Subject: Oval suction cup for steel blanks

We sell robot gripper parts from a catalogue to small press shops. They keep asking for an oval vacuum suction cup for long, narrow steel blanks, and we have none to offer. We expect to sell 3,000 a year.

With its lip pressed down, the cup has a landing area of 85 x 170 mm. Several hang on one light frame, so each may weigh 150 g at most and stand no taller than 40 mm. Blanks are flat, or curved across their width down to a radius of 100 mm. Some are only 0.8 mm thick and must not come away dished. Most carry a film of mineral oil. The shops run from 0 to 60 °C.

Our catalogue will promise, on dry flat sheet, 630 N of holding force at -0.95 bar. That is 32 kg at rest with a safety factor of two. At the usual -0.6 bar we want 21 kg at rest and 14 kg lifted at 5 m/s², with the same factor, and 455 N along the sheet with no pull on it. Tell us what oil takes off these figures.

The holder has a male G1/4 stud with 12 mm of thread and an 8 mm air bore, which the cup must not throttle. Its sealing ring needs a flat face from 14 to 17 mm in diameter. Fitters tighten the cup with an ordinary spanner. Some holders will carry a 4 mm pin to keep the oval from turning; you may choose its place.

We are a rubber moulding shop with a small machine shop. Our presses take only moulds that open straight into two halves, and one person runs each press. The cup should cost us no more than 15 euros to make, with its tooling spread over the first 6,000.

# The design

**What the vacuum can give**

The force comes from the area inside the sealing edge, so I start there. The lip spreads as it flattens, and the flattened lip has to fit on 85 x 170 mm. I take a free lip of 145 x 70 mm: two half circles, 75 mm between centres. The sealing edge is 69 mm wide and encloses 75 × 69 + π × 34.5² = 8,900 mm², or 89 cm². At -0.95 bar that is 847 N, and at -0.6 bar 535 N.

Not all of it holds the sheet. Under pull the skirt leans on the sheet and takes back a fifth to a quarter, by my estimate. That leaves about 630 N at full vacuum and 420 N at -0.6 bar. The catalogue needs 32 × 9.81 × 2 = 628 N and 21 × 9.81 × 2 = 412 N. Lifting 14 kg at 5 m/s² needs 14 × 14.81 × 2 = 415 N. The outline is just big enough, with almost nothing spare. A longer lip would add force, but also mass and bending in whatever stiffens the back. I keep that length in reserve.

**Flat skirt or bellows**

A sheet curved to R 100 rises 100 - √(100² - 34.5²) = 6.1 mm across the sealing edge, so the lip must travel at least that far. A bellows would do it easily, but its fold adds air to pump out and lets the blank sway when the robot accelerates. A single flat skirt with 7 mm of stroke is enough for a sheet that bulges toward the cup.

The skirt's underside slopes at 37° and its outside at 42°. It thins from about 2.8 mm near the root to 2.2 mm where the outer band begins, and bends mostly at the root, where the bending moment is greatest. Turning by 29° brings the lip level with the stop. The flattened lip then measures about 77 x 152 mm.

A smooth band, 4.4 mm wide along the slope, seals behind the edge. An oil groove 0.8 mm wide lies behind the band, with short and long ribs further in.

**A stop that grips and still breathes**

With nothing under the back, vacuum would draw thin sheet up into the chamber. I put a tread of 32 rubber blocks there, their faces 7 mm above the free lip. They end the stroke and carry the sheet. The channels between them are at least 3 mm wide and let the air out, and grooves in their faces take up oil. The opening under the port is 20 mm across. A 0.8 mm sheet over it sees about 1.24 × 0.095 × (10/0.8)² = 18 MPa. From the rubber round that opening to the flattened lip it spans about 23 mm, which gives 0.75 × 0.095 × (23/0.8)² = 59 MPa as a strip. Both are far below the yield of steel.

The air still has to reach the port while the sheet lies on the tread. The 8 mm passage has 50 mm². A rubber ring round the port has six notches, 7 mm wide and 1.5 mm high, which give 63 mm². The port's lower end stands 1.5 mm above the sheet. A plain 8 mm hole would offer only π × 8 × 1.5 = 38 mm² round its edge and throttle the flow, so I open the mouth to 13 mm, which gives 61 mm².

The rubber is nitrile of 60 Shore A. Natural rubber swells in mineral oil.

**Stiffening the back**

Rubber alone can't carry the load from the long ends to one central port, so a metal plate lies inside the back. Half of 630 N acts about 33 mm from the middle, and the port supports it about 8 mm from the middle. The bending moment is 315 × 24.4 = 7,700 N mm. The weakest section is beside the port's hole, where 42 - 22.5 = 19.5 mm of width remains.

- Steel, 3 mm: 7,700 / (19.5 × 3²/6) = 263 MPa, more than mild steel's yield of about 235 MPa. It fails on stress, and at 95 g it would also take the cup to its 150 g limit or past it.
- Aluminium 5052-H32, 6 mm: 7,700 / (19.5 × 6²/6) = 66 MPa, about a third of yield, at 64 g. The hole's edge raises this about 1.5 times, to 99 MPa, or half of yield.

I choose the aluminium, 117 x 42 mm, with 2 mm of rubber over it and round its edge and 1 mm below. Four 6 mm holes let the rubber run through and lock.

**Plate and port: one piece or two**

Milled from one block, plate and port would start as 117 x 42 x 22.5 mm, or 111 cm³, of which about 28 cm³ remains. Three quarters would go to chips, which doesn't suit a 15 euro cup. So the port is turned from 6061-T6 bar and pressed into a flat plate.

The cost aim also settles how the plate is cut. Over 6,000 cups, every 6,000 euros of tooling adds a euro to each. The mould is unavoidable, but a blanking die is not. The plate is laser-cut, then its seat is reamed and its pin holes are drilled in a jig.

The direction of pressing matters. A port pressed in from above would leave the press fit and the bond to carry the load, because the load pulls the plate down. I press it in from below, up to a head 28 mm across and 2 mm thick, and the plate hangs on that head. The 22 mm flange and the hexagon pass through the 22.5 mm seat. A straight knurl, 0.06 mm over size, bites into the softer plate against twisting. I estimate 90 MPa in the head's fillet, a third of yield, still to be tested. That test must repeat the full load many times, because lifting tires both the fillet and the edge of the seat, which the knurl notches.

**The holder's end**

The port has 13 mm of full G1/4 thread for the 12 mm stud. The hexagon is 17 mm across flats, an ordinary spanner size, and its turned-off corners leave a flat sealing face from 13.6 to 17 mm. The spanner takes the tightening torque directly, so the rubber doesn't have to.

Four recesses on 75 x 24 mm lead to 4.2 mm holes in the plate. The mould's pins hold the plate by them, and the holder's 4 mm pin can use any one. They are blind, because through holes would let outside air under the plate.

**Moulding, assembly and service**

The plate is laid underside up and the port is pressed in by its head, so no force passes through the thread or the sealing face. Two flats of the hexagon lie along the plate. Both metals are roughened and primed where rubber will bond. The operator sets this insert on the four pins, adds weighed rubber, and presses and cures it. The mould opens straight, parting at the upper edge of the 1.5 mm rim, so flash never stands on the sealing edge. Rubber bonds in the port's neck above the plate and round its head below, which seals the press fit at both ends.

The cup has no cables or hoses of its own; vacuum comes through the holder. A worn cup is unscrewed and replaced whole.

**Check against the brief**

- Landing area: met, about 77 x 152 mm with the lip flat.
- Height: met, 33 mm of the 40 allowed. Mass: met, 124 g.
- Curved blanks: missed on the hollow side. On the bulging side the 7 mm stroke covers the 6.1 mm rise; sealing to be tested. On the hollow side the lip spreads as it lifts and the rise grows to 7.6 mm, more than the stroke, so the catalogue must not offer this cup for hollow sheet. Before any mould is cut, the skirt must be made deeper for a longer stroke; the model doesn't have this yet and still shows the skirt with 7 mm of stroke. Its size and the holding force must then be worked out afresh, because a deeper skirt also spreads further and may take back more of the pull.
- Thin sheet left flat: to be tested.
- Oil and 0 to 60 °C: met by the choice of nitrile, which resists mineral oil and serves from about -20 to 100 °C.
- 630 N and 32 kg at -0.95 bar: to be tested, with almost no margin.
- 21 kg at rest and 14 kg lifted at -0.6 bar: to be tested, with as little margin.
- Effect of oil: I expect a tenth less, so about 29 kg at rest at full vacuum. At -0.6 bar it is about 19 kg at rest and 12.7 kg lifted. The catalogue should say so, once the first cups have confirmed it.
- 455 N along the sheet at -0.6 bar: to be tested. The spread lip encloses about 103 cm² and presses with 618 N, so it needs a friction of 0.74. Dry sheet on the tread may give that; oiled sheet should not be rated for it. What oil takes off here I can't say yet: the force at which oiled sheet slips has to be measured at -0.6 bar on the first cups, and printed beside the dry figure before the catalogue goes out or a cup is sold.
- Stud and spanner: met, with 13 mm of thread for 12 mm and a 17 mm hexagon. Sealing face: met at nominal size only, with nothing to spare at 17 mm. Milled under size, the hexagon misses it; over size, it jams the spanner. Before release it must grow to 18 mm across flats, which the model doesn't show yet.
- Air flow: the openings exceed the 8 mm bore with the tread uncompressed; under load, to be tested.
- Locating pin: it fits, if it goes in after the cup is screwed on and lined up; the torque it can hold is to be tested.
- Two-part mould: met, as nothing undercuts its straight opening, and one person can load it. 3,000 a year is 12 cups on each of 250 days; the cure time has to be settled on the press to show that this fits. The choices that serve the 15 euros are the laser-cut plate and the separate turned port; the cup is not costed, and must be before the mould is ordered.

design.py (build123d, millimetres) builds the pieces and their assembly, and ends with product, the parts list, where each made piece names the folder of its shop programs. Its other words: bodies: what moves as one, the first standing still; joins: how the copies of a body hold; order: each copy with the way it comes from, and how far; show: about six seconds of the product at work; stands: false if it is held, hung or bolted down; mounted: what a wall, door or bench holds; part_of: the larger machine; in_place: wound, tied or threaded where it sits; limbs: a latch, tab or flap that bends as part of its piece; carries: the load of its use; yearly: how many are made in a year; spec: the ratings, loads, sizes and flows of such a product; tools: tool points with their payload.

FILE: design.py
"""Flat oval vacuum suction cup 70 x 145 with a female G1/4 port.

An aluminium port is pressed into an aluminium plate from below, up to its head; both are primed, and the nitrile
cup is vulcanised round them.
"""
from math import asin, cos, degrees, hypot, radians, sin, tan

from build123d import *


# Cup, outside. Radii count from the line that joins the centres of the two round ends.
LIP_LENGTH = 145
LIP_WIDTH = 70
SPAN = LIP_LENGTH - LIP_WIDTH
LIP_R = LIP_WIDTH / 2
RIM_H = 1.5
RIM_BEAD = 0.4  # rounded ledge between the crown and the upright rim
CROWN_R = 9
CREASE_R = 30
CREASE_Z = 6.2
SKIRT_ANGLE = 42
ROOT_FILLET = 5
BACK_R = 23
BACK_Z = 18.5
ROOT_Z = CREASE_Z + (CREASE_R - BACK_R) * tan(radians(SKIRT_ANGLE))

# Four recesses over plain holes in the plate. The mould's pins hold the plate by them, and a holder's pin can clock
# the oval in one; the port is the only fixing
PIN_PITCH_X = SPAN
PIN_PITCH_Y = 24
RECESS_D = 6
PIN_HOLE_D = 4.2
PIN_HOLE_SINK_D = 4.6
PIN_HOLE_DEPTH = 3.5  # blind, so that no outside air gets under the plate
DRILL_POINT = 118
COVER = 2  # rubber over the plate
COLLAR_H = 0.5  # the port's flange stands this far above the back, on a step of rubber

# Plate
PLATE_T = 6
PLATE_R = 21
PLATE_Z = BACK_Z - COVER - PLATE_T
SEAT_D = 22.5  # reamed H7; the port's flange passes through it
SEAT_SINK_D = 24.5  # lead-in on the underside, clear of the fillet at the port's head
LOCK_D = 6  # holes through which the rubber flows and locks
LOCK_PITCH = 20  # a pair about the centre of each end

# Cup, inside
STROKE = 7  # from the free lip to the tread
LIP_LAND = 0.5  # flat at the sealing edge
BELL_ANGLE = 37  # underside of the skirt
SKIN = 1  # rubber under the plate
ROOF_Z = PLATE_Z - SKIN
ROOF_R = LIP_R - LIP_LAND - ROOF_Z / tan(radians(BELL_ANGLE))
ROOF_FILLET = 2  # where the skirt bends
BAND_R = 31  # the smooth sealing band ends here, at an oil groove
GROOVE = 0.8  # width and depth of all oil grooves
GROOVE_SLANT = 25
CHANNEL = 3  # air ways between the tread blocks
BLOCK_W = 6
BLOCK_CORNER = 0.8
INNER_ROW_R = 5.5
OUTER_ROW_R = 15
SIDE_BLOCKS = 8  # along each straight side
END_BLOCKS = 6  # round each end in the outer row
INNER_END_BLOCKS = 2
BLOCK_PITCH = SPAN / SIDE_BLOCKS
RIB_TOE_R = 29  # ribs under the skirt come within 0.8 of the tread's level when it is flat
RIB_TOE_H = 0.4
LONG_RIB_HEEL_R, LONG_RIB_W = 23.5, 4
SHORT_RIB_HEEL_R, SHORT_RIB_W = 26, 2
RIB_ROOT = 0.6  # depth to which a rib runs into the skirt
RING_D, RING_BORE_D = 31, 20  # notched ring round and under the port's head
RING_NOTCHES, NOTCH_W = 6, 7  # together wider than the air passage

# Port. Its heights count from the face of its head, on which the plate lies.
HEX_FLATS = 17  # ISO 272 spanner size
HEX_CHAMFER_ANGLE = 30
HEX_CORNER = 0.3
HEX_FILLET = 0.3
FLANGE_D = 22
FLANGE_H = 1.5
FLANGE_CHAMFER = 0.4
PORT_H = 14.5  # above the rubber
PORT_TOP = PLATE_T + COVER + PORT_H
FLANGE_Z = PLATE_T + COVER + COLLAR_H
FLANGE_TOP = FLANGE_Z + FLANGE_H
THREAD_D = 13.157  # G1/4, ISO 228-1
THREAD_PITCH = 1.337
TAP_DRILL_D = 11.8
THREAD_SINK_D = 13.6
THREAD_DEPTH = 13  # full thread, for the 12 mm stud of ISO 1179
TAP_DEPTH = THREAD_DEPTH + round(3 * THREAD_PITCH)  # with the tap's lead
TAP_DRILL_DEPTH = TAP_DEPTH + 2.5  # room for chips
PASSAGE_D = 8  # nominal air passage
MOUTH_D = 13  # its countersink toward the sheet
NECK_D, NECK_H = 20, 2  # groove under the flange, in which the rubber seals
NECK_Z = FLANGE_Z - NECK_H
SEAT_PRESS = 0.06  # over the crests of a straight knurl, DIN 82 RAA 0.5, which bite into the softer plate
SHANK_D = SEAT_D + SEAT_PRESS
HEAD_D, HEAD_H = 28, 2  # the load hangs on this head, not on the fit
HEAD_FILLET = 0.8
HEAD_Z = PLATE_Z - HEAD_H

# The skirt bends about its root until the lip is level with the tread
FLEX_R, FLEX_Z = 23, 10.5  # middle of the root
FLEX_ARM = hypot(LIP_R - LIP_LAND - FLEX_R, FLEX_Z)
FLEX_ANGLE = round(degrees(asin(FLEX_Z / FLEX_ARM) - asin((FLEX_Z - STROKE) / FLEX_ARM)))

# On dry, flat sheet (a tenth less on oil), with the payloads at a safety factor of 2:
#   vacuum      lets go at    payload at rest    payload lifted at 5 m/s2
#   -0.6 bar    420 N         21 kg              14 kg
#   -0.95 bar   630 N         32 kg              21 kg
FULL_VACUUM = -0.95  # bar
HOLDING_FORCE = 630  # N square to the sheet, at full vacuum
LATERAL_FORCE = 455  # N along dry sheet that lies on the tread, with no pull
PAYLOAD_KG = 32  # at rest and at full vacuum
GRAMS = 124


def bell_z(r):
    """Height of the skirt's underside at the radius r."""
    return (LIP_R - LIP_LAND - r) * tan(radians(BELL_ANGLE))


def point_h(large_d, small_d):
    """Height of a drill's cone between two diameters."""
    return (large_d - small_d) / 2 / tan(radians(DRILL_POINT / 2))


def cup_section():
    """Half section through back, skirt and lip: radius across, height up."""
    groove_r = BAND_R - GROOVE
    groove_z = bell_z(BAND_R - GROOVE / 2) + GROOVE
    crown_foot = (LIP_R - RIM_BEAD, RIM_H + RIM_BEAD)
    with BuildSketch() as section:
        with BuildLine():
            FilletPolyline((BACK_R, BACK_Z), (BACK_R, ROOT_Z), (CREASE_R, CREASE_Z), radius=ROOT_FILLET)
            RadiusArc((CREASE_R, CREASE_Z), crown_foot, CROWN_R)
            RadiusArc(crown_foot, (LIP_R, RIM_H), RIM_BEAD)
            Polyline((LIP_R, RIM_H), (LIP_R, 0), (LIP_R - LIP_LAND, 0), (BAND_R, bell_z(BAND_R)),
                     (BAND_R, groove_z), (groove_r, groove_z), (groove_r, bell_z(groove_r)))
            FilletPolyline((groove_r, bell_z(groove_r)), (ROOF_R, ROOF_Z), (0, ROOF_Z), radius=ROOF_FILLET)
            Polyline((0, ROOF_Z), (0, BACK_Z), (BACK_R, BACK_Z))
        make_face()
    return section.sketch


def rib(heel_r, width):
    """One rib under the skirt, pointing along +X. It grows taller toward the middle of the cup."""
    toe_z = bell_z(RIB_TOE_R) - RIB_TOE_H
    heel_z = toe_z + (STROKE - toe_z) * (RIB_TOE_R - heel_r) / (RIB_TOE_R - LONG_RIB_HEEL_R)
    with BuildPart() as one:
        with BuildSketch(Plane.XZ):
            Polygon((heel_r, heel_z), (RIB_TOE_R, toe_z), (RIB_TOE_R, bell_z(RIB_TOE_R) + RIB_ROOT),
                    (heel_r, bell_z(heel_r) + RIB_ROOT), align=None)
        extrude(amount=width / 2, both=True)
    return one.part


def round_the_oval(shift):
    """Places on the centre line that face outward, one for each block pitch; shift 0.5 is a block, 0 a channel."""
    side = [((-SPAN / 2 + (i + shift) * BLOCK_PITCH, 0), -90) for i in range(SIDE_BLOCKS)]
    end = [((SPAN / 2, 0), -90 + (i + shift) * 180 / END_BLOCKS) for i in range(END_BLOCKS)]
    return [Rot(0, 0, half) * Location(at, bearing) for half in (0, 180) for at, bearing in side + end]


def straight_blocks():
    """Middles of the tread blocks on the straight part; they leave room for the ring."""
    along = [-SPAN / 2 + (i + 0.5) * BLOCK_PITCH for i in range(SIDE_BLOCKS)]
    return [(x, side * r) for x in along for r in (INNER_ROW_R, OUTER_ROW_R) for side in (-1, 1)
            if hypot(x, r) > RING_D / 2 + CHANNEL + BLOCK_W / 2]


def end_blocks(row_r, count):
    """A row of tread blocks round both ends."""
    with BuildSketch() as row:
        with Locations((SPAN / 2, 0)):
            Circle(row_r + BLOCK_W / 2)
            Circle(row_r - BLOCK_W / 2, mode=Mode.SUBTRACT)
            with PolarLocations(row_r, count + 1, -90, 180, endpoint=True):
                Rectangle(2 * BLOCK_W, CHANNEL, mode=Mode.SUBTRACT)
        split(bisect_by=Plane.YZ.offset(SPAN / 2))
        fillet(row.vertices(), BLOCK_CORNER)
        mirror(about=Plane.YZ)
    return row.sketch


def make_cup():
    """The rubber, 60 Shore A, with its free lip on z = 0."""
    section = Plane.XZ * cup_section()
    long_rib = rib(LONG_RIB_HEEL_R, LONG_RIB_W)
    short_rib = rib(SHORT_RIB_HEEL_R, SHORT_RIB_W)
    end_rows = [end_blocks(OUTER_ROW_R, END_BLOCKS), end_blocks(INNER_ROW_R, INNER_END_BLOCKS)]
    plate, port = plate_outline(), port_root_section()
    with BuildPart() as cup:
        # Back, skirt and lip: two straight sides and two round ends
        for half in (0, 180):
            start = Rot(0, 0, half) * Location((SPAN / 2, 0), -90)
            revolve(start * section, Axis(start.position, (0, 0, 1)), 180)
            extrude(start * section, SPAN, dir=-start.position.normalized())

        # Step under the port's flange
        with BuildSketch(Plane.XY.offset(BACK_Z)):
            Circle(FLANGE_D / 2)
        extrude(amount=COLLAR_H)

        # Ribs under the skirt, long and short in turn
        with Locations(*round_the_oval(0.5)):
            add(long_rib)
        with Locations(*round_the_oval(0)):
            add(short_rib)

        # Tread: blocks that end the stroke and grip through the oil
        with BuildSketch(Plane.XY.offset(STROKE)):
            with Locations(*straight_blocks()):
                RectangleRounded(BLOCK_PITCH - CHANNEL, BLOCK_W, BLOCK_CORNER)
            add(end_rows)
        extrude(amount=ROOF_Z - STROKE)

        # Oil grooves in their faces: arcs round the ends, herringbone along the sides
        with BuildSketch(Plane.XY.offset(STROKE)):
            with GridLocations(SPAN, 0, 2, 1):
                for row_r in (OUTER_ROW_R, INNER_ROW_R):
                    Circle(row_r + GROOVE / 2)
                    Circle(row_r - GROOVE / 2, mode=Mode.SUBTRACT)
            Rectangle(SPAN, LIP_WIDTH, mode=Mode.SUBTRACT)
            for x, y in straight_blocks():
                with Locations((x, y)):
                    Rectangle(BLOCK_PITCH - GROOVE, GROOVE, rotation=GROOVE_SLANT if x * y > 0 else -GROOVE_SLANT)
        extrude(amount=GROOVE, mode=Mode.SUBTRACT)

        # Ring round the port's head: it seals the seat, carries the sheet and lets the air by its notches
        with BuildSketch(Plane.XY.offset(STROKE)):
            Circle(RING_D / 2)
            Circle(RING_BORE_D / 2, mode=Mode.SUBTRACT)
        extrude(amount=ROOF_Z - STROKE)
        with BuildSketch(Plane.XY.offset(STROKE)):
            with PolarLocations((RING_BORE_D + RING_D) / 4, RING_NOTCHES):
                Rectangle(RING_D / 4, NOTCH_W)
        extrude(amount=HEAD_Z - STROKE, mode=Mode.SUBTRACT)

        # Room of the plate and of the port's root, to which the rubber is bonded
        extrude(Plane.XY.offset(PLATE_Z) * plate, PLATE_T, mode=Mode.SUBTRACT)
        revolve(Pos(0, 0, PLATE_Z) * (Plane.XZ * port), Axis.Z, mode=Mode.SUBTRACT)

        # Recesses down to the plate
        with Locations((0, 0, BACK_Z)):
            with GridLocations(PIN_PITCH_X, PIN_PITCH_Y, 2, 2):
                Hole(RECESS_D / 2, COVER)
    return cup.part


def plate_outline():
    """The plate with the holes through which the rubber runs."""
    with BuildSketch() as outline:
        SlotCenterToCenter(SPAN, 2 * PLATE_R)
        with GridLocations(SPAN, 0, 2, 1):
            with GridLocations(LOCK_PITCH, 0, 2, 1):
                Circle(LOCK_D / 2, mode=Mode.SUBTRACT)
    return outline.sketch


def make_plate():
    """The reinforcing plate, with the seat of the port and four blind holes for the mould's pins."""
    outline = plate_outline()
    with BuildPart() as plate:
        extrude(outline, PLATE_T)
        with Locations(Rot(180, 0, 0)):
            CounterSinkHole(SEAT_D / 2, SEAT_SINK_D / 2, counter_sink_angle=90)
        with Locations((0, 0, PLATE_T)):
            with GridLocations(PIN_PITCH_X, PIN_PITCH_Y, 2, 2):
                CounterSinkHole(PIN_HOLE_D / 2, PIN_HOLE_SINK_D / 2, PIN_HOLE_DEPTH, counter_sink_angle=90)
        with Locations((0, 0, PLATE_T - PIN_HOLE_DEPTH)):
            with GridLocations(PIN_PITCH_X, PIN_PITCH_Y, 2, 2):
                Cone(0, PIN_HOLE_D / 2, point_h(PIN_HOLE_D, 0), align=(Align.CENTER, Align.CENTER, Align.MAX),
                     mode=Mode.SUBTRACT)
    return plate.part


def port_root_section():
    """Half section of the port under its flange: head, knurled shank with its lead-in, and neck."""
    with BuildSketch() as section:
        Polygon((0, -HEAD_H), (HEAD_D / 2, -HEAD_H), (HEAD_D / 2, 0), (SHANK_D / 2, 0), (SHANK_D / 2, PLATE_T),
                (FLANGE_D / 2, NECK_Z), (NECK_D / 2, NECK_Z), (NECK_D / 2, FLANGE_Z), (0, FLANGE_Z), align=None)
        fillet(section.vertices().sort_by_distance((SHANK_D / 2, 0))[0], HEAD_FILLET)
    return section.sketch


def make_port():
    """The port: spanner hexagon and G1/4 thread above, the root that sits in the plate below."""
    root = Plane.XZ * port_root_section()
    with BuildPart() as port:
        # Flange and hexagon
        with BuildSketch(Plane.XY.offset(FLANGE_Z)):
            Circle(FLANGE_D / 2)
        extrude(amount=FLANGE_H)
        chamfer(port.edges().sort_by(Axis.Z)[-1], FLANGE_CHAMFER)
        with BuildSketch(Plane.XY.offset(FLANGE_TOP)) as hexagon:
            RegularPolygon(HEX_FLATS / 2, 6, major_radius=False)
            fillet(hexagon.vertices(), HEX_CORNER)
        extrude(amount=PORT_TOP - FLANGE_TOP)
        ledge = port.faces().filter_by(Plane.XY).sort_by(Axis.Z)[1]
        fillet(ledge.inner_wires()[0].edges(), HEX_FILLET)

        # The corners are turned off, which leaves a round face for the fitting's sealing ring
        corner_drop = (FLANGE_D - HEX_FLATS) / 2 * tan(radians(HEX_CHAMFER_ANGLE))
        with BuildSketch(Plane.XZ):
            Polygon((HEX_FLATS / 2, PORT_TOP), (FLANGE_D / 2, PORT_TOP - corner_drop), (FLANGE_D / 2, PORT_TOP), align=None)
        revolve(axis=Axis.Z, mode=Mode.SUBTRACT)

        # Neck, shank and head
        revolve(root, Axis.Z)

        # Bore: countersink, G1/4 thread, air passage, mouth
        tap_end, drill_end = PORT_TOP - TAP_DEPTH, PORT_TOP - TAP_DRILL_DEPTH
        with BuildSketch(Plane.XZ):
            Polygon((0, PORT_TOP), (0, -HEAD_H), (MOUTH_D / 2, -HEAD_H),
                    (PASSAGE_D / 2, -HEAD_H + (MOUTH_D - PASSAGE_D) / 2),
                    (PASSAGE_D / 2, drill_end - point_h(TAP_DRILL_D, PASSAGE_D)),
                    (TAP_DRILL_D / 2, drill_end), (TAP_DRILL_D / 2, tap_end), (THREAD_D / 2, tap_end),
                    (THREAD_D / 2, PORT_TOP - (THREAD_SINK_D - THREAD_D) / 2), (THREAD_SINK_D / 2, PORT_TOP), align=None)
        revolve(axis=Axis.Z, mode=Mode.SUBTRACT)
    return port.part


def skirt_limbs():
    """The skirt as eight stretches that bend up together: two sides, two ends and four corners."""
    tip, corner = SPAN / 2 + LIP_R + 1, BACK_R * cos(radians(45))
    stretches = [
        ("right end", 0, (SPAN / 2 + BACK_R, tip), (-corner, corner)),
        ("rear right corner", 45, (SPAN / 2 + corner, tip), (corner, LIP_R + 1)),
        ("rear side", 90, (-SPAN / 2 - corner, SPAN / 2 + corner), (BACK_R, LIP_R + 1)),
        ("rear left corner", 135, (-tip, -SPAN / 2 - corner), (corner, LIP_R + 1)),
        ("left end", 180, (-tip, -SPAN / 2 - BACK_R), (-corner, corner)),
        ("front left corner", 225, (-tip, -SPAN / 2 - corner), (-LIP_R - 1, -corner)),
        ("front side", 270, (-SPAN / 2 - corner, SPAN / 2 + corner), (-LIP_R - 1, -BACK_R)),
        ("front right corner", 315, (SPAN / 2 + corner, tip), (-LIP_R - 1, -corner)),
    ]
    limbs = []
    for name, bearing, (x0, x1), (y0, y1) in stretches:
        out_x, out_y = cos(radians(bearing)), sin(radians(bearing))
        limbs.append({"name": f"Cup-skirt {name}", "of": "Cup-1", "box": [[x0, y0, -1], [x1, y1, ROOT_Z]],
                      "at": [round(out_x) * SPAN / 2 + FLEX_R * out_x, FLEX_R * out_y, FLEX_Z],
                      "axis": [out_y, -out_x, 0], "range": [0, FLEX_ANGLE]})
    return limbs


def skirt_at(angle):
    """The whole skirt bent up by one angle."""
    return {limb["name"]: angle for limb in skirt_limbs()}


if __name__ == "__main__":
    cup, plate, port = make_cup(), make_plate(), make_port()
    assembly = Compound(children=[
        Location((0, 0, 0)) * cup,  # Cup-1
        Location((0, 0, PLATE_Z)) * plate,  # Plate-1
        Location((0, 0, PLATE_Z)) * port,  # Port-1
    ])

# The cup has no electrics and no drive of its own: the gripper's ejector empties it through the port.
product = {
    "name": "Flat oval vacuum suction cup 70 x 145, G1/4",
    "yearly": 3000,
    "part_of": "robot vacuum gripper",
    "pieces": {
        "Cup": {"folder": "cup", "material": "rubber NBR", "finish": "#3a3a3a rubber"},
        # Quarter-hard sheet, softer than the port's knurl; like metals keep their fit through the cure.
        "Plate": {"folder": "plate", "material": "aluminium 5052-H32", "finish": "aluminium"},
        "Port": {"folder": "port", "material": "aluminium 6061-T6", "finish": "aluminium",
                 "threads": [{"male": False, "d": THREAD_D, "pitch": THREAD_PITCH,
                              "from": [0, 0, PORT_TOP], "to": [0, 0, PORT_TOP - THREAD_DEPTH]}]},
    },
    "bodies": {"cup": ["Port-1", "Plate-1", "Cup-1"]},
    # The rubber is vulcanised to the bonding primer on plate and port, and seals the seat at both of its ends.
    "joins": [["Port-1", "Plate-1", "press"], ["Cup-1", "Plate-1", "overmould"], ["Cup-1", "Port-1", "overmould"]],
    "order": [
        {"put": ["Plate-1"]},
        {"put": ["Port-1"], "from": [0, 0, -1], "travel": 25},  # pressed in by its head, two flats along the plate
        {"put": ["Cup-1"], "in_place": "poured"},  # pressed and vulcanised round the two in the mould
    ],
    "limbs": skirt_limbs(),
    "show": [
        {"move": skirt_at(FLEX_ANGLE / 4), "seconds": 1},  # set down on the sheet
        {"move": skirt_at(FLEX_ANGLE), "seconds": 1},  # vacuum draws the sheet onto the tread
        {"move": skirt_at(FLEX_ANGLE), "seconds": 2},  # held
        {"move": skirt_at(0), "seconds": 1.5},  # vented, the skirt springs back
    ],
    "tools": [{"on": "Cup-1", "at": [0, 0, STROKE], "payload_kg": PAYLOAD_KG}],
    "stands": False,
    "mounted": ["Port-1"],
    "carries": [{"on": ["Cup-1"], "newtons": HOLDING_FORCE}],
    "spec": {
        "size": [LIP_LENGTH, LIP_WIDTH, BACK_Z + PORT_H],
        "grams": GRAMS,
        "loads": [{"on": "Cup-1", "newtons": LATERAL_FORCE, "way": way, "at": [0, (RING_BORE_D + RING_D) / 4, STROKE]}
                  for way in ([1, 0, 0], [0, 1, 0])],
        "mates": [["Port-1", "G1/4"]],
        "flows": [{"of": "air", "bar": FULL_VACUUM, "in": [0, 0, 1], "out": [0, 0, BACK_Z + PORT_H - 1], "bore": PASSAGE_D}],
    },
}
